**Who and why**
- Panel builders need a filter fan that blows clean room air into indoor control cabinets. Warm air leaves by a separate outlet filter.
- Maintenance staff change the filter mat from outside, often on a ladder with one hand free.

**Goals**
- At least 15 m³/h blowing free through a clean mat of class G4.
- Mounts from outside without tools, with a push of 80 N at most.
- Mat change without tools or loose parts to put down. The front opens with a pull of 20 N at most.
- Fan life of 50,000 h, running continuously.
- Resellers put their own name on the front.

**Must fit**
- Square cutout: 92 mm in sheet of 1.5 to 2 mm, 93 mm in sheet of 2.5 to 3 mm.
- 24 V DC within 10%, 3 W at most, behind a 6 A cabinet fuse. Two loose leads, at least 250 mm free.
- A mains version follows on the same parts. Its fan is 80 x 80 x 38 mm, with holes on a 71.5 mm square and a metal frame bonded by an M4 ring terminal.

**Limits**
- Face at most 120 mm square, at most 8 mm proud of the wall.
- At most 70 mm deep behind the wall's outer face, leads apart.
- At most 0.35 kg.
- IP54, -40 to +55 °C.
- Plastic housings and covers to UL 94 V-0.
- A hand may push with 50 N on the front or the back.
- No gap over 6 mm on the cabinet side.

**Business**
- 60,000 a year; a middle-priced catalogue product.
- We mould plastic cabinet accessories. Our moulds may have side slides but no lifters. Final assembly is by hand.

## Design

**What the brief fixes**

The front may stand only 8 mm proud, so the filter and fan go behind the wall. The 38 mm fan leaves 32 mm of the permitted depth for the mat, guard and screw heads.

Heights below count into the cabinet from the flange's rear face. The cabinet's outer face lies at 1.2 mm.

The cases that size parts are the push through the cutout, splashes on the front, a 50 N hand push, and air through the mat. The mat's seat opens about 5,750 mm². At 15 m³/h the air moves at 15 / 3600 / 0.00575 = 0.72 m/s, which costs about 15 Pa in a fleece rated 20 Pa at 1 m/s.

**Choices that shape the unit**

| Question | Chosen | Alternative and why it loses |
|---|---|---|
| Air direction | Fan blows inward through the mat | Drawing air out pulls unfiltered air through every cabinet gap |
| Hold in the wall | Four latches with stepped tongues | One shoulder set for 3 mm sheet leaves 1.5 mm slack in 1.5 mm sheet. The flange could stand 2.7 mm off, but the seal projects only 2 mm |
| Wall seal | Endless foamed bead | A frame cut from sheet wastes its 98 mm middle, 98² / 104² = 89% of the blank. Joined strips have leak paths |
| Mat access | Cover hinged at its foot | A lift-off cover occupies the free hand |
| Shell | Moulded plastic | About 26,000 mm² of 1 mm steel weighs 0.20 kg. With the 0.18 kg fan it breaks the mass limit |

**One fan depth for two versions**

A 25 mm fan would suit 24 V and save depth and mass. It would also need screws 13 mm shorter than the mains version. I use the 38 mm size for both and accept the extra metal. The frame has a lug tapped M4 for bonding. At 24 V no earth wire is needed.

The fan is ordered with ball bearings for its life and with AWG20 leads, 310 mm free. With 70 °C insulation AWG20 bears about 6.8 A in 40 °C air, but only 6.8 x √(15 / 30) = 4.8 A at 55 °C. For the 6 A fuse to protect it there, the order must ask for 105 °C insulation, which it doesn't yet. AWG24, at about 3.8 A, would not be protected even at 40 °C.

**Latching in four sheet gauges**

The tray is 90.6 x 91.6 mm. Two wedge ribs on one side bring its width to 91.2 mm. Above and below, near each corner, a wing is slit into four tongues. Their shoulders lie 1.5, 2, 2.5 and 3 mm behind the wall's outer face. Each tongue also has a nose that catches sheet 0.5 mm thinner.

The corner tongue bends furthest, 1.6 mm in a 92 mm cutout. It is about 1 mm thick and 11 mm long to its crest, so its strain is 1.5 x 1 x 1.6 / 11² = 2%. PC-ABS bears about 2.5% for a brief push. The pockets beneath the tongues lie outside the closed tray wall, so the slits open no path into the cabinet.

**Keeping splashes out**

The gasket is 3.1 mm high in a 1.1 mm groove. Latching squeezes it by 0.8 mm, or 26%. At 20 kPa over about 400 x 3 mm it pushes back with 24 N. With the tongues, I estimate 50 N to mount the unit.

Ten slats slope down and outward. They rise 7 mm at a pitch of 8.4 mm. With their 0.7 mm noses they leave a 0.7 mm strip open straight through, where the mould halves shut on each other. Water that passes runs over a spout in the tray's edge into two gutters and out through the cover's bottom rim.

The mat seats on an endless rib at 10.5 mm. The slats press it from 4 mm, so 8 mm of fleece is squeezed to 6.5 mm, or 19%. Air cannot bypass it at the grid.

**A cover that hangs while the mat is changed**

Two hooks at the cover's foot lie behind knuckles on the flange, and two runners ride on the tray's edge. Together they fix the hinge axis without a pin.

Two upper ears catch behind 0.25 mm beads. With 0.25 mm preload, each bends 0.5 mm on opening. The ear is 1.37 mm thick at its root and 9 mm long: 1.5 x 1.37 x 0.5 / 9² = 1.3% strain. I estimate a 10 N pull at the grip.

Two lower stays ride onto rails and stop the cover at 35°. Its top then stands about 107 x sin 35° = 61 mm out, which leaves room to draw the mat.

**Guarding the blades**

The guard's rings leave 3.4 mm between them. The widest gap, at the frame's corners, is 4.9 mm. The blades end 10 mm below the fan's face. On the mat side, a grid with gaps under 6 mm covers them when the cover is open.

For 50 N on the guard's disc, a short spoke takes about 8 N over 21 mm. With both ends held, 8.2 x 20.8 / 2 = 85 N·mm on 2.4 mm³ gives about 35 MPa.

**Pieces and tools**

| Piece | Material | Process | What it asks of the shape |
|---|---|---|---|
| Housing | PC-ABS V0 | Injection moulding, four slides | Pockets open sideways; low beads that strip off the core |
| Louvre cover | PC-ABS V0 | Injection moulding, three slides | Slats clear of each other along the pull |
| Badge plate | PC-ABS V0 | Injection moulding, heat-staked | Two pegs |
| Finger guard | PC-ABS V0 | Injection moulding, two plates | Drafted bars that end on the dished back, where the plates part |
| Gasket | Polyurethane foam | Foamed in the housing's groove under a plate | Endless track, round corners |
| Filter mat | Felt: open polyester fleece, G4 | Steel-rule die | Plain outline |
| Label | Polyester film | Steel-rule die | Plain outline |

With no lifters, the flange's lip has a gap behind each knuckle. The same gap admits the cover's hook. A separate badge lets resellers differ without a new cover mould.

Bought: the fan with its leads and grommet, M4 bonding screw, four 3 x 50 mm thread-forming screws, M3 washers and 2.5 mm nylon collars. Fan, guard, washer and collar stack to 44 mm. The screws therefore grip 6 mm, two diameters, in blind bosses.

**Order of assembly**

1. Foam the gasket into the housing and stick on the label.
2. Set the fan on the housing, with its leads away from the label. Fit the bonding screw.
3. Add the guard, washers and collars, and drive the four screws.
4. Lay in the mat from the front.
5. Stake the badge into the cover, hook the cover over the knuckles from below and swing it shut.
6. Run the fan on 24 V.

**Check against the brief**

| Target | Verdict |
|---|---|
| 15 m³/h, class G4 | Fleece is G4; flow to be tested |
| Mounting push up to 80 N, no tools | No tools; about 50 N estimated, to be tested |
| Mat change, pull up to 20 N | No tools; loose parts not met while the cover can come off by accident; pull about 10 N estimated, to be tested |
| 50,000 h | Ball bearings; supplier's life figure to be tested |
| Reseller's name | Met: separate badge |
| Cutouts and sheet | Tray and shoulders fit all; hold in the looser 93 mm cutout to be tested |
| 24 V, 3 W, 6 A fuse, 250 mm leads | Lead length met: 310 mm. Fuse not met at 55 °C until 105 °C insulation is ordered. Power 2.4 W at 24 V; at 26.4 V missed if speed follows voltage, 2.4 x 1.1³ = 3.2 W, so the fan must be ordered with its input held to 3 W |
| Mains fan and bonding | Met: 38 mm depth, 71.5 mm holes, M4 lug |
| Face 120 mm, 8 mm proud | Met: 109 mm; 6.7 mm at the grip |
| Depth 70 mm | Met: 63.2 mm to the screw heads |
| 0.35 kg | Met: about 0.30 kg |
| IP54, -40 to +55 °C | To be tested |
| UL 94 V-0 housings and covers | Met with a PC-ABS grade rated V-0 at 1 mm |
| 50 N push | Guard about 35 MPa, against a yield of about 55 MPa at 23 °C; margin at 55 °C to be worked out from the grade's data; latches and cover to be tested |
| Gaps up to 6 mm | Met: 4.9 mm |
| 60,000 a year, middle price | Moulded and die-cut parts suit the volume; not costed |

One weak spot I don't accept:
- A tug of roughly 14 to 22 N on the open cover takes it past its stops. That allows removal, but it can also happen by accident, and from a ladder the cover may then fall on someone below. Before release, a tether must tie the cover to the housing and be shown to hold it. Its anchors, length and folded place have to be worked out: it must let the cover swing to 35°, stay clear of the hinge and the mat's seat, and bear the 22 N tug that can free the cover. The model doesn't have this tether yet.

Weak spots that stay open:
- The catches stay bent by 0.25 mm and will relax in warmth. They then bend only 0.25 mm over the bead, which leaves about half the hold. Whether that keeps the cover shut has to be worked out; if not, the bead must grow.
- The guard would pass a loose lead end, so the fitter must tie the leads away from it. The mounting instructions must say so.
- The grommet's grip on the leads is untried. It needs a pull test, and a tighter bore if they slip.

design.py (build123d, millimetres) builds the pieces and their assembly, and ends with product, the parts list, where each made piece names the folder of its shop programs. Its other words: bodies: what moves as one, the first standing still; joins: how the copies of a body hold; joints: a tree, each at 0 in the pose drawn; after: joints that move first; holds_by: the pair that keeps a setting, or hand, or load; stops: copies that meet at the end of a range; followers: pushed along until they touch; order: each copy with the way it comes from, and how far; show: about six seconds of the product at work; stands: false if it is held, hung or bolted down; mounted: what a wall, door or bench holds; set: formed after fitting; along: threaded on before the wire is fixed; limbs: a latch, tab or flap that bends as part of its piece; yearly: how many are made in a year; spec: the ratings, loads, sizes and flows of such a product; turn: leaves its place by turning; tools: tool points with their payload; harnesses: wires and cables with their ends, holds and runs, cut to length.

FILE: design.py
"""Cabinet filter fan, 109 mm square, 24 V DC.

Housing, gasket and cover are built with y up and z along the air, into the cabinet, from the back of the flange.
"""
from math import radians, tan

from build123d import *


DRAFT, FINE_DRAFT, PLAY = 1, 0.6, 0.25

# Cover
FACE, FACE_CHAMFER, FRONT, RIM = 109, 3.2, -4, 1.3
BAND_RISE, BAND_X, BAND_R = 0.3, 44.1, 365
FLUTES, FLUTE_PITCH, FLUTE_R, FLUTE_DEPTH, FLUTE_Y = 41, 2, 1.2, 0.2, 1.5
WINDOW_X, WINDOW_Y, WINDOW_R = 42.2, 41.8, 335
SLATS, SLAT_PITCH, SLAT_RISE, SLAT_BACK, NOSE_R, NOSE_Z, CREST_Z = 10, 8.4, 7, 4, 0.7, -3.1, 3
SLAT_Y = [(k - (SLATS - 1) / 2) * SLAT_PITCH for k in range(-1, SLATS)]  # the first rises from the bottom sill
SILL_Y, SILL = 42.3, 1.2
CHEEK, CHEEK_Y, CHEEK_BACK = 1.35, (-25, 31), 6  # deeper, so that they press on the mat's edges
NOTCH_Y, NOTCH_W, DRAIN_W = 26, 4, 54
GATE_W, GATE_ROOM = 12, 0.55
GUTTER_X, GUTTER_W, GUTTER_DEPTH, SPOUT_L, SPOUT_DEPTH = 15, 16, 0.7, 4, 1
GRIP_FRONT, GRIP_FOOT, GRIP_HEAD, GRIP_TOP = -5.5, 37, 34, 54.2
LEDGE_W, LEDGE_Y, LEDGE_SLIT = 20, 40.7, 1.2
BADGE_W, BADGE_H, BADGE_T, BADGE_Y = 30, 9.4, 1.2, 47.9
PEG_D, PEG_L, PEG_PITCH, PEG_HOLE, HEAD_D, HEAD_H = 2, 1.1, 18, 2.2, 3.8, 0.8

# Housing, for the trade's 92 mm square cutout in sheet to 2 mm, or 93 mm in sheet over 2 and up to 3 mm
FLANGE, FLANGE_T, FLANGE_CHAMFER = FACE - 2 * (RIM + PLAY), 2.2, 2.3
TRAY_W, TRAY_H, TRAY_D, WALL = 90.6, 91.6, 17, 1.5
BACK, FLOOR = 18, 16  # outer and inner face of the back wall
CORNER_Y = SILL_Y + PLAY  # inside of the wall beneath the wings
WING_X, WING_Y, ROOT_Y, ROOT_Z = 27.5, 47, 44.55, 16
TONGUES, TONGUE_PITCH, SLIT = 4, 4.3, 1
# Sections (y, z) of a wing at its inner end and at the corner: foot, crest, ramp.
# The crest is a little higher at the corner, so that the tongue springs back
WING_INNER = [(ROOT_Y, ROOT_Z), (ROOT_Y, 0), (47, 0), (47, 3), (46.35, 6), (45.5, 16.3)]
WING_OUTER = [(ROOT_Y, ROOT_Z), (ROOT_Y, 0), (47.6, 0), (47.6, 4.8), (46.55, 7.7), (45.5, 16.3)]
# Each tongue's level shoulder catches one gauge of sheet, and its nose the next thinner one
SHEETS, NOSE_Y, NOSE_L = (1.5, 2, 2.5, 3), (46.55, 46.7, 46.85, 47), 0.5
POCKET_Y, POCKET_TOP, ROOT_R = (43.7, 43.55), (45.8, 46.5), 0.4  # the room beneath a wing, at its two ends
RIB_Y, RIB_W, RIB_H, RIB_L = 35.5, 2, 0.6, 14
SPARE_PITCH, SPARE_D, SPARE_TOP, HEX_AF = 82.5, 4.6, 20, 2.2
HEX_DEPTH = 3
GRID, GRID_R, GRID_BAR, GRID_DISC, GRID_RINGS, GRID_X = 78, 22, 1.6, 40, (26, 33, 39.5), 29.5
GRID_WEB = 30
BOSS_D, PILOT, PILOT_DEPTH, LEAD_IN = 6.4, 2.4, 6.6, 0.35
SEAT_Z, SEAT_W = 10.5, 1.4  # the rib on which the mat seals
NIB_X, NIB_Y, NIB_W = 8, 42.8, 1.2
DIMPLE_D, DIMPLE_Y, DIMPLE_DEPTH = 2.2, 46.9, 0.8
LABEL_L, LABEL_W, LABEL_T, LABEL_R, LABEL_Z, FIELD_DEPTH = 56, 11.6, 0.1, 0.6, 7.9, 0.15
GASKET, GASKET_W, GASKET_H, GASKET_R, GROOVE = 101, 3, 3.1, 3, 1.1  # size and corner radius on the bead's middle line
LIP_GAP_Y, LIP_GAP = 45.8, 5.6
SQUEEZE = 0.8  # of the gasket, when latched
WALL_Z = GASKET_H - GROOVE - SQUEEZE  # face of the cabinet's wall
MAT, MAT_T, MAT_R = 87, 8, 2  # drawn unsqueezed
MAT_BOW = 185  # its edges fall away to clear the cover's ears and stays, whichever way it is turned
FLEECE = "open heat-bonded polyester filter fleece, class G4 to EN 779, 150 g/m2, 20 Pa at 1 m/s"
FOAM = "soft two-part polyurethane sealing foam, 20 kPa at 25% squeeze"

# The cover's foot hooks behind two knuckles of the flange and turns on them; two runners carry it on the tray's edge
PIVOT, TILT = Vector(-52.8, 0.5), 35  # (y, z)
KNUCKLE_X, KNUCKLE_W, KNUCKLE_R, KNUCKLE_BACK, HINGE_PLAY = 39, 12, 3, -1.4, 0.2
KNUCKLE_FRONT, KNUCKLE_Y = PIVOT.Y - KNUCKLE_R, -(GASKET + GASKET_W) / 2
TRAY_EDGE = Vector(WALL - TRAY_H / 2, -FLANGE_T)
RUNNER_X, RUNNER_W = 24.2, 1.2
# Its four springy ears press on rails in the tray and catch behind beads, which are low enough to strip off the core
EAR_TIP, BEAD, PAD_H = 15.6, 0.25, FLANGE_T + 0.1
# The upper ears hold it shut; their barbs are drawn into the rails by their preload
EAR_Y, EAR_W = 34.5, 3
BARB_X, BARB_Y, BARB_Z, BARB_W, BARB_H, PRELOAD, RAIL_W, CATCH_FACE = 42.3, 39.2, 13, 2.6, 1.8, 0.25, 1.6, 0.35
# The lower ears are stays: their pins ride up onto the rails, brake the tilt and end it. A firm pull takes the cover off
STAY_Y, PIN, PIN_D, PIN_X, STAY_PRESS, STOP_FACE = (-41, -28), Vector(-35, 14), 3, 43.45, 0.6, 0.12
PIN_OPEN = PIVOT + (PIN - PIVOT).rotate(Axis.Z, -TILT)

# Standard 80 x 80 x 38 fan, its guard and its screws
FAN, FAN_D, FAN_R, FAN_FLANGE, FAN_PITCH, FAN_HOLE = 80, 38, 4, 3.2, 71.5, 4.3
THROAT, BARREL, FLARE, WAIST, HUB_D = 38.5, 40.25, 4, (6.8, 20), 50
HUB_Z, MOTOR_Z, SHAFT_D, BLADES, BLADE_Z, STRUT_Y, STRUT_W = 3, 6, 3, 7, 17, 20, 4
LUG_ANGLE, LUG_R, LUG_D, LUG_L = 139, 44.3, 6.8, 6.5
GUARD_T, GUARD_FLATS, GUARD_BORE, DISC_D, DISC_TOP = 3, 74.6, 84.6, 33, 5.8
RINGS, RING_R, RING_PITCH, RING_W, SPOKES, SPOKE_W, DOME = 4, 22, 4.9, 1.5, 8, 2.2, 6
DISC_T, DISC_RIM = 2, 3.2
WASHER_T, SCREW_D, SCREW_L, SCREW_HOLE = 0.5, 3, 50, 3.6
COLLAR_D, COLLAR_L = 5, 2.5

# The fan's own two leads, 1.75 across, are thick enough for the cabinet's 6 A fuse; their length counts from the frame
LEAD_SIZE, LEAD_L, AMPS = "AWG20", 310, 0.1
# They run side by side from the motor through a duct in the upper right strut
LEAD_PITCH, DUCT_X, DUCT_W, DUCT_H, LEAD_STRUT_W = 2.1, 4, 4.4, 2, 9
# A grommet squeezes them where they leave; its head bears on the frame's rim and takes a pull
GROMMET_L, GROMMET_W, GROMMET_HEAD, GROMMET_BORE, GROMMET_FLOOR = 6, 5.2, 7, 1.5, 1
GROMMET_X = FAN / 2 - GROMMET_L / 2

IN_WALL = Location((0, 0, FACE / 2), (90, 0, 0))
SIDE = Plane(Pos(TRAY_W / 2, 0, 0) * Rot(0, -DRAFT, 0) * Plane.YZ.location)
LUG = Rot(0, 0, LUG_ANGLE) * Pos(LUG_R, 0, FAN_D / 2) * Rot(90, 0, 0)
DUCT = Pos(0, STRUT_Y, FAN_D - FAN_FLANGE / 2)
FAN_HOLES = GridLocations(FAN_PITCH, FAN_PITCH, 2, 2).locations


def both_sides(shape):
    return [shape, shape.mirror(Plane.YZ)]


def four_corners(shape):
    return both_sides(shape) + both_sides(shape.mirror(Plane.XZ))


def octagon(size, corner):
    with BuildSketch() as outline:
        Rectangle(size, size)
        chamfer(outline.vertices(), corner)
    return outline.sketch


def barrel(half_width, radius, height):
    """An outline with straight top and bottom and bulging sides."""
    with BuildSketch() as outline:
        Rectangle(2 * FACE, height)
        for side in (1, -1):
            with Locations(Location((side * (half_width - radius), 0), 90)):
                Circle(radius, mode=Mode.INTERSECT)
    return outline.sketch


def along_wing(inner, outer):
    """A loft from a wing's inner end to the tray's corner."""
    with BuildPart() as body:
        for x, section in ((WING_X, inner), (TRAY_W / 2 + 0.1, outer)):
            with BuildSketch(Plane.YZ.offset(x)):
                add(section)
        loft(ruled=True)
    return body.part


def wing_pocket():
    """The room beneath a wing, rounded at the tongues' roots."""
    sections = []
    for y, top in zip(POCKET_Y, POCKET_TOP):
        with BuildSketch() as section:
            Polygon((y, 0), (top, 0), (ROOT_Y, ROOT_Z), (y, ROOT_Z), align=None)
            fillet(section.vertices().group_by(Axis.Y)[-1], ROOT_R)
        sections.append(section.sketch)
    return along_wing(*sections)


def rail(x, y, z, width, face, lead):
    """A rail on the tray's side wall with its crest at x."""
    foot, back = (TRAY_W - WALL) / 2 - x, FLOOR - z
    with BuildPart() as rib:
        with BuildSketch(Plane.XZ.offset(-y)):
            with Locations((x, z)):
                Polygon((0, 0), (-BEAD, -face), (-BEAD, -2 * BEAD), (foot - WALL / 2, -lead), (foot, -lead),
                        (foot, back), (-back * tan(radians(FINE_DRAFT)), back), align=None)
        extrude(amount=width / 2, both=True)
    return rib.part


def make_housing():
    wing = along_wing(Polygon(*WING_INNER, align=None), Polygon(*WING_OUTER, align=None)).split(SIDE, Keep.BOTTOM)
    with BuildPart() as housing:
        # Tray with four slit latch wings and two label fields
        with BuildSketch():
            Rectangle(TRAY_W, TRAY_H)
        extrude(amount=TRAY_D, taper=DRAFT)
        fillet(housing.edges().group_by(Axis.Z)[-1], 0.6)
        add(four_corners(wing))
        add(four_corners(wing_pocket()), mode=Mode.SUBTRACT)
        for k, (sheet, y) in enumerate(zip(SHEETS, NOSE_Y)):
            with BuildSketch(Plane.YZ.offset(WING_X + SLIT / 2 + k * TONGUE_PITCH)):
                with Locations((y, 0)):
                    Rectangle(4, WALL_Z + sheet - NOSE_L, align=(Align.CENTER, Align.MIN))
                    Rectangle(2, WALL_Z + sheet, align=Align.MIN)
            add(four_corners(extrude(amount=TRAY_W / 2 - WING_X - k * TONGUE_PITCH, mode=Mode.PRIVATE)), mode=Mode.SUBTRACT)
        with BuildSketch():
            with Locations((WING_X + (TONGUES - 1) * TONGUE_PITCH / 2, WING_Y)):
                with GridLocations(TONGUE_PITCH, 0, TONGUES, 1):
                    Rectangle(SLIT, 6, align=(Align.MIN, Align.CENTER))
        add(four_corners(extrude(amount=ROOT_Z - 0.2, mode=Mode.PRIVATE)), mode=Mode.SUBTRACT)
        with BuildSketch(SIDE):
            with Locations((0, LABEL_Z)):
                Rectangle(LABEL_L + 3, LABEL_W + 1.4)
        add(both_sides(extrude(amount=-FIELD_DEPTH, mode=Mode.PRIVATE)), mode=Mode.SUBTRACT)
        # Two wedge ribs on the wall without the label take up side play in the cutout
        with BuildSketch(Plane.XZ.offset(RIB_Y), Plane.XZ.offset(-RIB_Y)):
            with Locations((TRAY_W / 2, 0)):
                Polygon((-WALL / 2, 0), (RIB_H, 0), (RIB_H - 0.05, WALL_Z + SHEETS[-1]), (-0.1, RIB_L), (-WALL / 2, RIB_L), align=None)
        extrude(amount=RIB_W / 2, both=True)
        # Fan seat, and spare bosses with blind hexagonal holes
        with BuildSketch(Plane.XY.offset(TRAY_D)):
            RectangleRounded(TRAY_W - 2.2, TRAY_H - 2.2, 3.2)
        extrude(amount=BACK - TRAY_D, taper=15)
        with BuildSketch(Plane.XY.offset(BACK)):
            with GridLocations(SPARE_PITCH, SPARE_PITCH, 2, 2):
                Circle(SPARE_D / 2)
        extrude(amount=SPARE_TOP - BACK, taper=2)
        fillet(housing.edges().group_by(Axis.Z)[-1], 0.4)
        with BuildSketch(-Plane.XY.offset(SPARE_TOP)):
            with GridLocations(SPARE_PITCH, SPARE_PITCH, 2, 2):
                RegularPolygon(HEX_AF / 2, 6, major_radius=False, rotation=30)
        extrude(amount=HEX_DEPTH, taper=DRAFT, mode=Mode.SUBTRACT)
        # Flange with the gasket's groove, and two dimples in its front
        with BuildSketch(Plane.XY.offset(-FLANGE_T)):
            add(octagon(FLANGE, FLANGE_CHAMFER))
        extrude(amount=FLANGE_T, taper=DRAFT)
        with BuildSketch():
            RectangleRounded(GASKET + GASKET_W, GASKET + GASKET_W, GASKET_R + GASKET_W / 2)
            with GridLocations(0, 2 * LIP_GAP_Y, 1, 2):
                Rectangle(FLANGE, LIP_GAP)
            RectangleRounded(GASKET - GASKET_W, GASKET - GASKET_W, GASKET_R - GASKET_W / 2, mode=Mode.SUBTRACT)
        extrude(amount=-GROOVE, mode=Mode.SUBTRACT)
        with Locations((0, DIMPLE_Y, -FLANGE_T)), GridLocations(PEG_PITCH, 0, 2, 1):
            Cylinder(DIMPLE_D / 2, 2 * DIMPLE_DEPTH, mode=Mode.SUBTRACT)
        # Knuckles on its bottom edge; the lip has a gap behind each for the cover's hook, as the mould has no lifters
        with BuildSketch(Plane.YZ.offset(KNUCKLE_X), Plane.YZ.offset(-KNUCKLE_X)):
            with Locations(PIVOT):
                Circle(KNUCKLE_R)
            with Locations((0.1 - FACE / 2, KNUCKLE_BACK)):
                Rectangle(2 * RIM, KNUCKLE_R, align=(Align.MIN, Align.MAX), mode=Mode.INTERSECT)
        extrude(amount=KNUCKLE_W / 2, both=True)
        with Locations((0, KNUCKLE_Y, KNUCKLE_BACK)), GridLocations(2 * KNUCKLE_X, 0, 2, 1):
            Box(KNUCKLE_W + 4 * PLAY, RIM, FLANGE_T, align=(Align.CENTER, Align.MAX, Align.MIN), mode=Mode.SUBTRACT)
        # Room for the mat, stepped in beneath the wings
        for size in ((TRAY_W - 2 * WALL, 2 * CORNER_Y), (2 * (WING_X - WALL), TRAY_H - 2 * WALL)):
            with BuildSketch(Plane.XY.offset(-FLANGE_T)):
                RectangleRounded(*size, 0.9)
            room = extrude(amount=FLOOR + FLANGE_T, taper=FINE_DRAFT, mode=Mode.PRIVATE)
            add(room.fillet(0.5, room.edges().group_by(Axis.Z)[-1]), mode=Mode.SUBTRACT)
        with BuildSketch(Plane.XY.offset(-FLANGE_T)):  # its mouth is eased for the swing of the cover's sill
            RectangleRounded(TRAY_W - 2 * WALL, 2 * (CORNER_Y + LEAD_IN), 0.9)
        extrude(amount=FLANGE_T, taper=12, mode=Mode.SUBTRACT)
        # A spout leads water from the tray into the cover's gutters
        with BuildSketch(Plane.YZ):
            with Locations(TRAY_EDGE):
                Polygon((-SPOUT_L, 0), (0.5, 0), (0.5, 3 * SPOUT_DEPTH), (-0.5, SPOUT_DEPTH), align=None)
        extrude(amount=GUTTER_X + GUTTER_W / 2, both=True, mode=Mode.SUBTRACT)
        # Grid of rings and bars
        with BuildSketch(Plane.XY.offset(FLOOR)):
            RectangleRounded(GRID, GRID, GRID_R)
            for turn in (0, 90):  # blunt ends on the corner openings
                Rectangle(FACE, GRID_WEB, rotation=turn, mode=Mode.SUBTRACT)
            for r in reversed(GRID_RINGS):
                Circle(r + GRID_BAR / 2, mode=Mode.SUBTRACT)
                Circle(r - GRID_BAR / 2)
            Circle(GRID_DISC / 2, mode=Mode.SUBTRACT)
            Rectangle(GRID, GRID_BAR, mode=Mode.SUBTRACT)
            with GridLocations(GRID_X, 0, 3, 1):
                Rectangle(GRID_BAR, GRID, mode=Mode.SUBTRACT)
            Rectangle(GRID, GRID, align=Align.MIN, mode=Mode.INTERSECT)
        add(four_corners(extrude(amount=BACK - FLOOR, taper=2, mode=Mode.PRIVATE)), mode=Mode.SUBTRACT)
        # The mat's seat: an endless rib round the grid, level with four blind bosses for the fan's screws
        with BuildSketch(-Plane.XY.offset(FLOOR)) as seat:
            RectangleRounded(GRID + 0.4 + 2 * SEAT_W, GRID + 0.4 + 2 * SEAT_W, GRID_R + 0.2 + SEAT_W)
            with Locations(*FAN_HOLES):
                Circle(BOSS_D / 2)
            fillet([v for v in seat.vertices() if all(FAN_PITCH - BOSS_D < 2 * abs(c) < FAN_PITCH - 1 for c in (v.X, v.Y))], 0.6)
        block = extrude(amount=FLOOR - SEAT_Z, taper=DRAFT, mode=Mode.PRIVATE)
        with BuildSketch(Plane.XY.offset(SEAT_Z)):
            RectangleRounded(GRID + 0.6, GRID + 0.6, GRID_R + 0.3)
        add(block - extrude(amount=FLOOR - SEAT_Z, taper=DRAFT, mode=Mode.PRIVATE))
        with Locations((0, 0, BACK)), Locations(*FAN_HOLES):
            for flare, depth in ((0.06, PILOT_DEPTH), (LEAD_IN, LEAD_IN)):
                Cone(PILOT / 2, PILOT / 2 + flare, depth, align=(Align.CENTER, Align.CENTER, Align.MAX), mode=Mode.SUBTRACT)
        # Four nibs grip the mat's edges and keep it off the wet floor
        with BuildSketch(Plane.YZ.offset(NIB_X)):
            with Locations((NIB_Y, 0)):
                Polygon((1.7, 0), (1.7, FLOOR), (0, FLOOR), (0.2, SLAT_BACK), align=None)
        add(four_corners(extrude(amount=NIB_W, mode=Mode.PRIVATE)))
        # Rails for the cover's barbs, and for its stays, which come up a sloping flank
        add(both_sides(rail(BARB_X - PRELOAD, BARB_Y, BARB_Z, RAIL_W, CATCH_FACE, 5)))
        flank = Plane((PIN_X - STAY_PRESS, PIN_OPEN.X - 0.8, 0), z_dir=Vector(1, 0, 0).rotate(Axis.Z, 20))
        add(both_sides(rail(PIN_X - STAY_PRESS, PIN_OPEN.X - 1.2, PIN_OPEN.Y - PIN_D / 2, 5, STOP_FACE, 2).split(flank)))
    return housing.part


def cheek_profile():
    """The collar from the side: a stay below, and a catch ear above, whose top falls away to swing into the tray."""
    heel, toe = (PIN + Vector(EAR_TIP - PIN.Y, 0).rotate(Axis.Z, a) for a in (160, 25))
    with BuildSketch() as profile:
        with BuildLine():
            Polyline(toe, (STAY_Y[1], SLAT_BACK), (CHEEK_Y[0] - 1, SLAT_BACK), (CHEEK_Y[0], CHEEK_BACK), (CHEEK_Y[1], CHEEK_BACK),
                     (CHEEK_Y[1] + 1, SLAT_BACK), (EAR_Y, SLAT_BACK), (BARB_Y - EAR_W / 2, EAR_TIP), (BARB_Y + EAR_W / 2, EAR_TIP),
                     (SILL_Y - 0.1, SLAT_BACK), (SILL_Y, -FLANGE_T), (SILL_Y, FRONT),
                     (-SILL_Y, FRONT), (-SILL_Y, -FLANGE_T), (0.1 - SILL_Y, SLAT_BACK), (STAY_Y[0], SLAT_BACK), heel)
            ThreePointArc(heel, (PIN.X, EAR_TIP), toe)
        make_face()
    return profile.sketch


def before_slats():
    """What lies before a saw-tooth that runs up each slat and out to the next one's nose."""
    tooth = [(-1.5 * NOSE_R, NOSE_Z), (0, NOSE_Z), (SLAT_RISE / 2 - 0.5, 0.6),
             (SLAT_RISE - 0.5, CREST_Z + 0.4), (SLAT_RISE, CREST_Z)]
    teeth = [(nose + y, z) for nose in SLAT_Y for y, z in tooth]
    with BuildPart() as room:
        with BuildSketch(Plane.YZ):
            Polygon(*teeth, (teeth[-1][0], -FACE), (teeth[0][0], -FACE), align=None)
        extrude(amount=FACE, both=True)
    return room.part


def slat_bank():
    """Curved slats between two sills, on a middle rib."""
    foot, lip = (-NOSE_R, NOSE_Z), Vector(NOSE_R, 0).rotate(Axis.Z, -30) + (0, NOSE_Z)
    with BuildSketch() as slat:
        with BuildLine():
            ThreePointArc(foot, (0, NOSE_Z - NOSE_R), lip)
            SagittaArc(lip, (SLAT_RISE, CREST_Z), 0.55)
            Polyline((SLAT_RISE, CREST_Z), (SLAT_RISE - 0.1, SLAT_BACK), (SLAT_RISE - 1, SLAT_BACK))
            SagittaArc((SLAT_RISE - 1, SLAT_BACK), foot, -0.8)
        make_face()
    with BuildPart() as bank:
        with BuildSketch(Plane.XZ):
            Polygon((-0.5, SLAT_BACK), (-0.6, NOSE_Z), (0.6, NOSE_Z), (0.5, SLAT_BACK), align=None)
        extrude(amount=WINDOW_Y, both=True)
        add(before_slats(), mode=Mode.SUBTRACT)
        with BuildSketch(Plane.YZ):
            Polygon((WINDOW_Y, NOSE_Z), (SILL_Y + 1, NOSE_Z), (SILL_Y + 1, SLAT_BACK),
                    (SILL_Y - SILL + 0.1, SLAT_BACK), (SILL_Y - SILL, -FLANGE_T), align=None)
            mirror(about=Plane.YZ)
            with Locations([(y, 0) for y in SLAT_Y]):
                add(slat.sketch)
        extrude(amount=FACE / 2, both=True)
        extrude(barrel(WINDOW_X + CHEEK / 2, WINDOW_R, FACE), amount=FLOOR, both=True, mode=Mode.INTERSECT)
    return bank.part


def louvre():
    """The slats between the collar's two cheeks, which are drafted both ways from the saw-tooth."""
    with BuildPart() as mouths:
        with BuildSketch(Plane.XY.offset(-FLANGE_T)):
            add(barrel(WINDOW_X, WINDOW_R, FACE))
        extrude(amount=FLOOR, taper=FINE_DRAFT)
        add(before_slats(), mode=Mode.INTERSECT)
    with BuildPart() as collar:
        with BuildSketch(Plane.XY.offset(-FLANGE_T)):
            add(barrel(WINDOW_X + CHEEK, WINDOW_R + CHEEK, TRAY_H))
            add(barrel(WINDOW_X - 0.15, WINDOW_R, FACE), mode=Mode.SUBTRACT)
        extrude(amount=FLOOR + FLANGE_T, taper=FINE_DRAFT)
        add(mouths.part, mode=Mode.SUBTRACT)
        add(slat_bank())
        extrude(Plane.YZ * cheek_profile(), amount=FACE / 2, both=True, mode=Mode.INTERSECT)
    return collar.part


def cover_blank():
    with BuildPart() as blank:
        with BuildSketch(-Plane.XY):
            add(octagon(FACE, FACE_CHAMFER))
        extrude(amount=BAND_RISE - FRONT, taper=DRAFT)
    return blank.part


def make_cover():
    with BuildPart() as cover:
        # Face, sunk between two fluted side bands
        add(cover_blank())
        with BuildSketch(Plane.XY.offset(FRONT)):
            add(barrel(BAND_X, BAND_R, FACE + 1))
        extrude(amount=-BAND_RISE, mode=Mode.SUBTRACT)
        with BuildSketch(Plane.YZ):
            with Locations((FLUTE_Y, FRONT - BAND_RISE + FLUTE_DEPTH - FLUTE_R)):
                with GridLocations(FLUTE_PITCH, 0, FLUTES, 1):
                    Circle(FLUTE_R)
        extrude(amount=FACE, both=True, mode=Mode.SUBTRACT)
        # Rim round the flange, with two lever notches and the drain
        with BuildSketch(-Plane.XY):
            add(octagon(FACE - 2 * RIM, FLANGE_CHAMFER + 0.1))
        extrude(amount=FLANGE_T, taper=DRAFT, mode=Mode.SUBTRACT)
        with BuildSketch():
            with Locations((0, NOTCH_Y)):
                Rectangle(FACE, NOTCH_W)
            with Locations((0, -FACE / 2)):
                Rectangle(DRAIN_W, 4 * RIM)
        extrude(amount=-FLANGE_T, mode=Mode.SUBTRACT)
        # The top rim is relieved over the vestige of the housing's gate
        with BuildSketch():
            with Locations((0, FLANGE / 2)):
                Rectangle(GATE_W + 2, 2 * GATE_ROOM)
        extrude(amount=-FLANGE_T, taper=DRAFT, mode=Mode.SUBTRACT)
        # Windows in the bottom rim for the knuckles, and a hook behind each
        with Locations((0, KNUCKLE_Y - HINGE_PLAY)), GridLocations(2 * KNUCKLE_X, 0, 2, 1):
            with Locations((0, 1, KNUCKLE_FRONT)):
                Box(KNUCKLE_W + 4 * PLAY, 3 * RIM, KNUCKLE_BACK + HINGE_PLAY - KNUCKLE_FRONT,
                    align=(Align.CENTER, Align.MAX, Align.MIN), mode=Mode.SUBTRACT)
            Box(KNUCKLE_W, RIM, -KNUCKLE_BACK - HINGE_PLAY, align=(Align.CENTER, Align.MAX, Align.MAX))
        # Two gutters lead water from the tray's floor out through the drain
        with BuildSketch(Plane((0, -SILL_Y - 0.5, -FLANGE_T))):
            with GridLocations(2 * GUTTER_X, 0, 2, 1):
                Rectangle(GUTTER_W, FACE / 2 - SILL_Y, align=(Align.CENTER, Align.MAX))
        extrude(amount=-GUTTER_DEPTH, mode=Mode.SUBTRACT)
        # Raised grip with the badge's seat
        with BuildSketch(Plane((0, WINDOW_Y, FRONT), x_dir=(-1, 0, 0), z_dir=(0, 0, -1))):
            high = GRIP_TOP - WINDOW_Y
            Polygon((-GRIP_FOOT / 2, 0), (GRIP_FOOT / 2, 0), (GRIP_HEAD / 2, high), (-GRIP_HEAD / 2, high), align=None)
        extrude(amount=FRONT - GRIP_FRONT, taper=15)
        with Locations((0, BADGE_Y, GRIP_FRONT)):
            Box(BADGE_W + 4 * PLAY, BADGE_H + 2 * PLAY, 2 * BADGE_T, mode=Mode.SUBTRACT)
        with Locations((0, BADGE_Y, -FLANGE_T)), GridLocations(PEG_PITCH, 0, 2, 1):
            CounterBoreHole(PEG_HOLE / 2, HEAD_D / 2 + 2 * PLAY, -FLANGE_T - GRIP_FRONT - BADGE_T - PEG_L)
        # Window and louvre
        extrude(barrel(WINDOW_X, WINDOW_R, 2 * WINDOW_Y), amount=FRONT, mode=Mode.SUBTRACT)
        add(louvre())
        # Finger ledge beneath the grip, slit free of the top slat
        with BuildSketch(Plane((0, LEDGE_Y - LEDGE_SLIT, -FLANGE_T))):
            Rectangle(LEDGE_W + 2 * LEDGE_SLIT, 5, align=(Align.CENTER, Align.MIN))
        extrude(amount=SLAT_BACK + FLANGE_T, taper=-FINE_DRAFT, mode=Mode.SUBTRACT)
        with BuildSketch(Plane((0, LEDGE_Y, -FLANGE_T))) as ledge:
            Rectangle(LEDGE_W, SILL_Y - LEDGE_Y, align=(Align.CENTER, Align.MIN))
        extrude(amount=SLAT_BACK + FLANGE_T, taper=DRAFT)
        extrude(ledge.sketch, amount=-1.5)
        # Runners under the sill, hollow about the pivot
        with BuildSketch(Plane.YZ.offset(RUNNER_X), Plane.YZ.offset(-RUNNER_X)):
            with Locations((TRAY_EDGE.X + HINGE_PLAY, -FLANGE_T)):
                Rectangle(2 * SILL, FLANGE_T + SLAT_BACK, align=Align.MIN)
            with Locations(PIVOT):
                Circle((TRAY_EDGE - PIVOT).length + HINGE_PLAY / 2, mode=Mode.SUBTRACT)
        extrude(amount=RUNNER_W / 2, both=True)
        # Stay pins and catch barbs, each with a pad before it that fills its undercut inside the rim
        with BuildSketch(Plane.YZ.offset(PIN_X)):
            with Locations(PIN):
                Circle(PIN_D / 2)
            with Locations((PIN.X, -FLANGE_T)):
                Rectangle(PIN_D, PAD_H, align=(Align.CENTER, Align.MIN))
        add(both_sides(extrude(amount=-2.4, mode=Mode.PRIVATE)))
        with BuildSketch(Plane.XZ.offset(-BARB_Y)):
            with Locations((BARB_X, BARB_Z)):
                Polygon((-BARB_H, -BARB_H), (0, 0), (0, 0.4), (-1, EAR_TIP - BARB_Z), (-BARB_H, EAR_TIP - BARB_Z), align=None)
            with Locations((BARB_X, -FLANGE_T)):
                Rectangle(BARB_H, PAD_H, align=(Align.MAX, Align.MIN))
        add(both_sides(extrude(amount=BARB_W / 2, both=True, mode=Mode.PRIVATE)))
    return cover.part


def make_badge(staked=True):
    """With its pegs' heads heat-staked, or as moulded, with the heads' volume in longer pegs."""
    tail_d = HEAD_D if staked else PEG_D
    with BuildPart() as badge:
        with BuildSketch(-Plane.XY):
            RectangleRounded(BADGE_W, BADGE_H, 0.4)
        extrude(amount=BADGE_T, taper=2)
        for z, d, length in ((0, PEG_D, PEG_L), (PEG_L, tail_d, HEAD_H * (HEAD_D / tail_d) ** 2)):
            with BuildSketch(Plane.XY.offset(z)):
                with GridLocations(PEG_PITCH, 0, 2, 1):
                    Circle(d / 2)
            extrude(amount=length)
    return badge.part


def make_gasket():
    with BuildPart() as gasket:
        with BuildSketch(mode=Mode.PRIVATE) as track:
            RectangleRounded(GASKET, GASKET, GASKET_R)
        with BuildSketch(Plane.XZ):
            with Locations((GASKET / 2, GASKET_H - GROOVE - GASKET_W / 2)):
                Circle(GASKET_W / 2)
                Rectangle(GASKET_W, GASKET_H - GASKET_W / 2, align=(Align.CENTER, Align.MAX))
        sweep(path=track.wire())
    return gasket.part


def make_mat():
    with BuildPart() as mat:
        with BuildSketch() as outline:
            add(barrel(MAT / 2, MAT_BOW, FACE))
            add(barrel(MAT / 2, MAT_BOW, FACE), rotation=90, mode=Mode.INTERSECT)
            fillet(outline.vertices(), MAT_R)
        extrude(amount=MAT_T)
    return mat.part


def make_label():
    with BuildPart() as label:
        with BuildSketch():
            RectangleRounded(LABEL_L, LABEL_W, LABEL_R)
        extrude(amount=LABEL_T)
    return label.part


def guard_bar(width):
    """Section of a ring or spoke: a round crest at the origin, on drafted flanks."""
    r, deep = width / 2, DISC_TOP + 1
    foot = r + deep * tan(radians(1.5))
    with BuildSketch() as bar:
        with BuildLine():
            ThreePointArc((r, -r), (0, 0), (-r, -r))
            Polyline((-r, -r), (-foot, -deep), (foot, -deep), (r, -r))
        make_face()
    return bar.sketch


def guard_hollow():
    """What lies behind the guard's dished back."""
    with BuildPart() as hollow:
        with BuildSketch(Plane.XZ):
            Polygon((0, -20), (FACE, -20), (FACE, 0), (GUARD_FLATS / 2 - 2, 0), (DISC_D / 2 - 1, DISC_TOP - DISC_RIM),
                    (DISC_D / 2 - 2, DISC_TOP - DISC_T), (0, DISC_TOP - DISC_T), align=None)
        revolve(axis=Axis.Z)
    return hollow.part


def make_guard():
    def crest(r):
        return DISC_TOP - 0.4 - (r - DISC_D / 2) * tan(radians(DOME))

    with BuildPart() as guard:
        # Frame
        with BuildSketch():
            RectangleRounded(FAN, FAN, FAN_R)
        extrude(amount=GUARD_T, taper=DRAFT)
        fillet(guard.edges().group_by(Axis.Z)[-1], 0.4)
        with BuildSketch(-Plane.XY.offset(GUARD_T)):
            Circle(GUARD_BORE / 2)
            Rectangle(GUARD_FLATS, GUARD_FLATS, mode=Mode.INTERSECT)
        extrude(amount=GUARD_T, taper=DRAFT, mode=Mode.SUBTRACT)
        with Locations(*FAN_HOLES):
            Hole(SCREW_HOLE / 2)
        # Disc, rings and spokes on a shallow dome
        with BuildSketch():
            Circle(DISC_D / 2)
        extrude(amount=DISC_TOP, taper=DRAFT)
        fillet(guard.edges().group_by(Axis.Z)[-1], 0.3)
        with BuildSketch(Plane.XZ):
            with Locations([(r, crest(r) - 0.35) for r in (RING_R + k * RING_PITCH for k in range(RINGS))]):
                add(guard_bar(RING_W))
        revolve(axis=Axis.Z)
        root = DISC_D / 2 - 1
        for angle, reach in ((0, GUARD_FLATS / 2), (45, GUARD_BORE / 2)):
            with BuildSketch(Pos(root, 0, crest(root)) * Rot(0, DOME, 0) * Plane.YZ.location):
                add(guard_bar(SPOKE_W))
            spoke = extrude(amount=reach - root + 0.8, mode=Mode.PRIVATE)
            with PolarLocations(0, SPOKES // 2, angle):
                add(spoke)
        add(guard_hollow(), mode=Mode.SUBTRACT)
    return guard.part


def venturi(radius, flats):
    """The fan's barrel, flared toward both ends and cut flat at four sides."""
    with BuildPart() as body:
        with BuildSketch(Plane.XZ):
            wide = radius + FLARE
            Polygon((0, 0), (wide, 0), (wide, FAN_FLANGE), (radius, WAIST[0]), (radius, WAIST[1]),
                    (wide, FAN_D - FAN_FLANGE), (wide, FAN_D), (0, FAN_D), align=None)
        revolve(axis=Axis.Z)
        Box(flats, flats, 3 * FAN_D, mode=Mode.INTERSECT)
    return body.part


def grommet_outline():
    with BuildSketch() as outline:
        with Locations((GROMMET_X, 0)):
            Rectangle(GROMMET_L, GROMMET_W)
            Rectangle(GROMMET_L / 2, GROMMET_HEAD, align=(Align.MAX, Align.CENTER))
    return outline.sketch


def make_grommet():
    """Part of the bought fan. Its bores are drawn as moulded, before the leads widen them."""
    with BuildPart() as grommet:
        extrude(grommet_outline(), amount=FAN_FLANGE / 2, both=True)
        with BuildSketch(Plane.YZ.offset(FAN / 2)):
            with GridLocations(LEAD_PITCH, 0, 2, 1):
                Circle(GROMMET_BORE / 2)
        extrude(amount=-GROMMET_L, mode=Mode.SUBTRACT)
    return grommet.part


def make_fan_frame():
    with BuildPart() as frame:
        with BuildSketch(Plane.XY, Plane.XY.offset(FAN_D - FAN_FLANGE)):
            RectangleRounded(FAN, FAN, FAN_R)
            with Locations(*FAN_HOLES):
                Circle(FAN_HOLE / 2, mode=Mode.SUBTRACT)
        extrude(amount=FAN_FLANGE)
        add(venturi(BARREL, FAN))
        with BuildSketch(LUG):  # bonding lug, tapped M4
            Circle(LUG_D / 2)
            Rectangle(5.5, LUG_D, align=(Align.MAX, Align.CENTER))
            Circle(2, mode=Mode.SUBTRACT)
        extrude(amount=LUG_L)
        add(venturi(THROAT, 2 * THROAT + 0.6), mode=Mode.SUBTRACT)
        with BuildSketch(Plane.XY.offset(FAN_D)):  # motor seat on four struts
            Circle(HUB_D / 2)
            with PolarLocations(0, 4), Locations((THROAT + 0.5, STRUT_Y)):
                Rectangle(THROAT, STRUT_W, align=(Align.MAX, Align.CENTER))
            with Locations((0, STRUT_Y)):
                Rectangle(FAN / 2, LEAD_STRUT_W, align=(Align.MIN, Align.CENTER))
        extrude(amount=-FAN_FLANGE)
        with BuildSketch(Pos(FAN / 2, STRUT_Y, FAN_D)):  # the grommet's pocket, which the guard closes
            Rectangle(GROMMET_L + GROMMET_FLOOR, LEAD_STRUT_W, align=(Align.MAX, Align.CENTER))
        extrude(amount=-FAN_FLANGE - GROMMET_FLOOR)
        extrude(DUCT * grommet_outline(), amount=FAN_FLANGE / 2, both=True, mode=Mode.SUBTRACT)
        with Locations(DUCT * Pos(DUCT_X, 0)):  # the leads' duct; its snap-in lid is drawn as one with the strut
            Box(GROMMET_X - DUCT_X, DUCT_W, DUCT_H, align=(Align.MIN, Align.CENTER, Align.CENTER), mode=Mode.SUBTRACT)
        with BuildSketch(Plane.XY.offset(MOTOR_Z)):  # motor
            Circle(HUB_D / 2 - 3)
            Circle(SHAFT_D / 2, mode=Mode.SUBTRACT)
        extrude(amount=FAN_D - FAN_FLANGE - MOTOR_Z)
    return frame.part


def make_impeller():
    with BuildPart() as blade:
        for r, chord, pitch in ((HUB_D / 2 - 4, 26, 54), (THROAT, 32, 38)):
            with BuildSketch(Plane.YZ.offset(r)):
                with Locations((0, BLADE_Z)):
                    Rectangle(chord, 1.2, rotation=-pitch)
        loft(ruled=True)
        add(ring(2 * FAN, 2 * THROAT - 2, FAN_D), mode=Mode.SUBTRACT)
    with BuildPart() as impeller:
        with BuildSketch(Plane.XY.offset(HUB_Z)):
            Circle(HUB_D / 2)
        extrude(amount=FAN_D - FAN_FLANGE - HUB_Z - 1)
        fillet(impeller.edges().sort_by(Axis.Z)[0], 2)
        with PolarLocations(0, BLADES):
            add(blade.part)
        with BuildSketch(Plane.XY.offset(MOTOR_Z - 0.5)):
            Circle(HUB_D / 2 - 2)
            Circle(SHAFT_D / 2 - 0.025, mode=Mode.SUBTRACT)
        extrude(amount=FAN_D, mode=Mode.SUBTRACT)
    return impeller.part


def ring(outside, bore, length):
    with BuildPart() as part:
        with BuildSketch():
            Circle(outside / 2)
            Circle(bore / 2, mode=Mode.SUBTRACT)
        extrude(amount=length)
    return part.part


def make_collar():
    return ring(COLLAR_D, SCREW_D + 0.2, COLLAR_L)


def make_washer():
    return ring(7, 3.2, WASHER_T)


def make_screw(d, length, head_d, head_h):
    """Pan head with a cross recess."""
    with BuildPart() as screw:
        with BuildSketch(Plane.XZ):
            with BuildLine():
                Polyline((head_d / 2, 0.45 * head_h), (head_d / 2, 0), (d / 2, 0), (d / 2, 0.4 - length),
                         (d / 2 - 0.4, -length), (0, -length), (0, head_h), (0.15 * head_d, head_h))
                TangentArc((0.15 * head_d, head_h), (head_d / 2, 0.45 * head_h), tangent=(1, 0))
            make_face()
        revolve(axis=Axis.Z)
        with BuildSketch(Plane.XZ, Plane.YZ):
            Polygon((-d / 2, head_h), (-d / 6, 0.3 * head_h), (d / 6, 0.3 * head_h), (d / 2, head_h), align=None)
        extrude(amount=d / 9, both=True, mode=Mode.SUBTRACT)
    return screw.part

if __name__ == "__main__":
    fan_at = IN_WALL * Pos(0, 0, BACK)
    guard_at = fan_at * Pos(0, 0, FAN_D)
    seats = [guard_at * hole * Pos(0, 0, GUARD_T) for hole in FAN_HOLES]
    washer, collar, screw = make_washer(), make_collar(), make_screw(SCREW_D, SCREW_L, 5.6, 2.4)
    assembly = Compound(children=[
        IN_WALL * make_housing(),  # Housing-1
        IN_WALL * make_gasket(),  # Gasket-1
        IN_WALL * Rot(0, 0, 180) * SIDE.location * Pos(0, LABEL_Z, -FIELD_DEPTH) * make_label(),  # Label-1
        IN_WALL * Pos(0, 0, (SLAT_BACK + SEAT_Z - MAT_T) / 2) * make_mat(),  # Filter mat-1
        IN_WALL * make_cover(),  # Louvre cover-1
        IN_WALL * Pos(0, BADGE_Y, GRIP_FRONT + BADGE_T) * make_badge(),  # Badge plate-1
        fan_at * make_fan_frame(),  # Fan frame-1
        fan_at * make_impeller(),  # Fan impeller-1
        fan_at * DUCT * make_grommet(),  # Lead grommet-1
        fan_at * LUG * Pos(0, 0, LUG_L) * make_screw(4, 6, 8, 3.1),  # Earth screw-1
        guard_at * make_guard(),  # Finger guard-1
        *[seat * washer for seat in seats],  # Washer
        *[seat * Pos(0, 0, WASHER_T) * collar for seat in seats],  # Collar
        *[seat * Pos(0, 0, WASHER_T + COLLAR_L) * screw for seat in seats],  # Fan screw
    ])


def placed(x, y, z):
    return list((IN_WALL * Pos(x, y, z)).position)


def in_duct(x, side):
    """A point of the upper (1) or the lower (-1) lead."""
    return placed(*(DUCT.position + (x, side * LEAD_PITCH / 2, BACK)))


GREY, BLACK = "#d3d6d0 plastic", "#2b2b2d plastic"
FAN_UNIT = f"axial fan 80 x 80 x 38, 24 V DC 2.4 W, ball bearings, two leads {LEAD_SIZE} of {LEAD_L} mm"
INSIDE, OUTSIDE, RIGHT = [0, -1, 0], [0, 1, 0], [1, 0, 0]
IN_DUCT, LOOSE = GROMMET_X - DUCT_X, GROMMET_L / 2 + LEAD_L  # a lead's lengths to each side of the grommet's middle
HINGE = {"at": placed(0, PIVOT.X, PIVOT.Y), "axis": [-1, 0, 0]}
TONGUE_X = WING_X + (TONGUES - 0.5) * TONGUE_PITCH + SLIT / 2
LATCHES = {"upper right latch": (1, 1), "upper left latch": (-1, 1), "lower right latch": (1, -1), "lower left latch": (-1, -1)}
CATCHES = {"right catch": 1, "left catch": -1}
STAYS = {"right stay": 1, "left stay": -1}
product = {
    "name": "Enclosure filter fan",
    "yearly": 60000,
    "pieces": {
        "Housing": {"folder": "housing", "material": "PC-ABS V0", "finish": GREY},
        "Louvre cover": {"folder": "cover", "material": "PC-ABS V0", "finish": GREY},
        "Badge plate": {"folder": "badge", "material": "PC-ABS V0", "finish": GREY, "set": True},
        "Finger guard": {"folder": "guard", "material": "PC-ABS V0", "finish": BLACK},
        "Gasket": {"folder": "gasket", "material": "foam", "stock": FOAM, "finish": "black rubber"},
        "Filter mat": {"folder": "mat", "material": "felt", "stock": FLEECE, "finish": "white felt"},
        "Label": {"folder": "label", "material": "polyester film", "finish": "white plastic"},
        "Fan frame": {"bought": FAN_UNIT, "material": "aluminium A380", "finish": "black paint", "grams": 130,
                      "threads": [{"male": False, "d": 4, "pitch": 0.7, "from": (LUG * Pos(0, 0, LUG_L)).position, "to": LUG.position}]},
        "Fan impeller": {"bought": FAN_UNIT, "material": "PBT-GF30 V0", "finish": "black plastic", "grams": 50},
        "Lead grommet": {"bought": FAN_UNIT, "material": "rubber EPDM", "finish": "black rubber", "grams": 0.1},
        "Earth screw": {"bought": "ISO7045 M4x6"},  # 24 V needs no earth wire; the fitter may bond the frame here
        "Washer": {"bought": "ISO7089 M3", "finish": "brass"},
        "Collar": {"bought": "nylon spacer for M3, 5 x 3.2 x 2.5", "material": "PA6", "finish": "black plastic", "grams": 0.03},
        "Fan screw": {"bought": "thread-forming pan head screw for plastics 3 x 50", "material": "cold-heading steel C10C",
                      "finish": "zinc steel", "grams": 3,
                      "threads": [{"male": True, "d": SCREW_D, "pitch": -1.3, "from": [0, 0, 0], "to": [0, 0, -SCREW_L]}]},
    },
    "bodies": {"frame": ["Housing-1"], "cover": ["Louvre cover-1", "Badge plate-1"], "rotor": ["Fan impeller-1"]},
    "joins": [
        ["Gasket-1", "Housing-1", "overmould"],  # the foam bonds in its groove as it cures
        ["Label-1", "Housing-1", "glue"],
        ["Badge plate-1", "Louvre cover-1", "stake"],
    ],
    "joints": [
        {"name": "spin", "type": "hinge", "on": "frame", "moves": "rotor", "at": placed(0, 0, BACK + FAN_D / 2), "axis": INSIDE},
        # Held shut by its barbs; open, it hangs on its stays' pins
        {"name": "cover", "type": "hinge", "on": "frame", "moves": "cover", **HINGE, "range": [0, TILT],
         "holds_by": ["Louvre cover-1", "Housing-1"]},
    ],
    "limbs": [
        *[{"name": name, "of": "Louvre cover-1", "range": [0, 3.5], "axis": [0, 0, -x], "at": placed(x * (BARB_X - BARB_H), BARB_Y, SLAT_BACK),
           "box": [[x * BARB_X - 3, EAR_Y - 1, SLAT_BACK + 0.1], [x * BARB_X + 3, SILL_Y, FLOOR]]} for name, x in CATCHES.items()],
        *[{"name": name, "of": "Louvre cover-1", "range": [0, 5.5], "axis": [0, 0, -x], "at": placed(x * (PIN_X - 2.4), PIN.X, SLAT_BACK),
           "box": [[x * PIN_X - 4, STAY_Y[0] - 1, SLAT_BACK + 0.1], [x * PIN_X + 4, STAY_Y[1] + 1, FLOOR]]} for name, x in STAYS.items()],
        # All four tongues of a wing bend; only the corner one, which bends furthest, is listed
        *[{"name": name, "of": "Housing-1", "range": [0, 8], "axis": [-y, 0, 0], "at": placed(x * TONGUE_X, y * ROOT_Y, ROOT_Z),
           "box": [[x * TONGUE_X - 2.4, y * WING_Y - 3, 1], [x * TONGUE_X + 2.4, y * WING_Y + 3, ROOT_Z - ROOT_R]]}
          for name, (x, y) in LATCHES.items()],
    ],
    "followers": [{"joint": name, "between": [name, "Housing-1"], "toward": -1} for name in CATCHES | STAYS],
    "stops": [{"joint": "cover", "at": 0, "between": ["Louvre cover-1", "Housing-1"]},
              *[{"joint": "cover", "at": TILT, "between": [name, "Housing-1"]} for name in STAYS]],
    # The fan comes with its leads soldered to its driver board, laid in the duct and held in the grommet
    "harnesses": [{
        "name": "Fan leads", "after": "Fan frame-1",
        "ends": {"motor plus": {"on": "Fan frame-1", "by": "lead", "at": in_duct(DUCT_X, -1), "out": RIGHT},
                 "motor minus": {"on": "Fan frame-1", "by": "lead", "at": in_duct(DUCT_X, 1), "out": RIGHT},
                 # They trail singly into the cabinet, whose fitter ties them and wires them to its fused supply or thermostat
                 "supply plus": {"by": "open", "at": placed(55, 0, 280), "out": RIGHT},
                 "supply minus": {"by": "open", "at": placed(155, 0, 275), "out": OUTSIDE}},
        "holds": {"grommet plus": {"by": "Lead grommet-1", "at": in_duct(GROMMET_X, -1), "along": RIGHT},
                  "grommet minus": {"by": "Lead grommet-1", "at": in_duct(GROMMET_X, 1), "along": RIGHT}},
        "runs": [["motor plus", IN_DUCT, "grommet plus", LOOSE, placed(90, 20, 85), placed(110, 15, 190), placed(95, 5, 275), "supply plus"],
                 ["motor minus", IN_DUCT, "grommet minus", LOOSE, placed(110, 30, 50), placed(150, 20, 140), "supply minus"]],
        "wires": [["+24V", "motor plus.1", "supply plus.1", f"{LEAD_SIZE} red", AMPS],
                  ["0V", "motor minus.1", "supply minus.1", f"{LEAD_SIZE} blue", AMPS]],
    }],
    "order": [
        {"put": ["Housing-1"]},
        {"put": ["Gasket-1"], "from": INSIDE, "travel": 30},
        {"put": ["Label-1"], "from": [-1, 0, 0], "travel": 20},
        {"put": ["Fan frame-1", "Fan impeller-1", "Lead grommet-1"], "from": INSIDE, "travel": 20},
        {"put": ["Earth screw-1"], "from": list(Plane(IN_WALL * LUG).z_dir), "travel": 20},
        {"put": ["Finger guard-1"], "from": INSIDE, "travel": 20},
        *[{"put": [f"{name}-{k}" for k in range(1, 5)], "from": INSIDE, "travel": 60} for name in ("Washer", "Collar", "Fan screw")],
        {"put": ["Filter mat-1"], "from": OUTSIDE, "travel": 30},
        {"group": "front", "steps": [{"put": ["Louvre cover-1"]}, {"put": ["Badge plate-1"], "from": OUTSIDE, "travel": 10}]},
        # Hooked over the knuckles from below and swung up, so that the stays snap over their beads
        {"put": ["@front"], "turn": {**HINGE, "angle": 50}, "path": [[0, 0, -2], [0, 30, 0]]},
    ],
    "show": [{"move": {"spin": 1080}, "seconds": 3, "steady": True}, {"move": {"cover": TILT}, "seconds": 1.5},
             {"move": {"cover": 0}, "seconds": 1.5}],
    "stands": False,
    "mounted": ["Housing-1"],
    "spec": {"volts": 24, "amps": AMPS, "watts": 2.4, "ip": 54, "rpm": 2800, "celsius": [-40, 55], "grams": 300,
             "watts_lost": 2.4, "cooling": "forced air", "size": [FACE, None, FACE],
             "mates": [["Housing-1", "tray for a 92 mm square opening", placed(0, 0, 0), INSIDE], ["Housing-1", "holes 71.5"],
                       ["Finger guard-1", "holes 71.5"], ["Fan frame-1", "M4"]],
             # A hand's brief push, not a lasting load
             "loads": [{"on": "Finger guard-1", "newtons": 50, "way": OUTSIDE, "at": placed(0, 0, BACK + FAN_D + DISC_TOP)},
                       {"on": "Louvre cover-1", "newtons": 50, "way": INSIDE, "at": placed(0, SLAT_PITCH / 2, FRONT)}],
             "flows": [{"of": "air", "in": placed(10, 0, NOSE_Z), "out": placed(27, 11, BACK + FAN_D + 2)}],
             "swap": {"pull": [0, 0.3, 1], "grip": "Filter mat-1", "release": "cover", "live": False, "tools": False}},
}
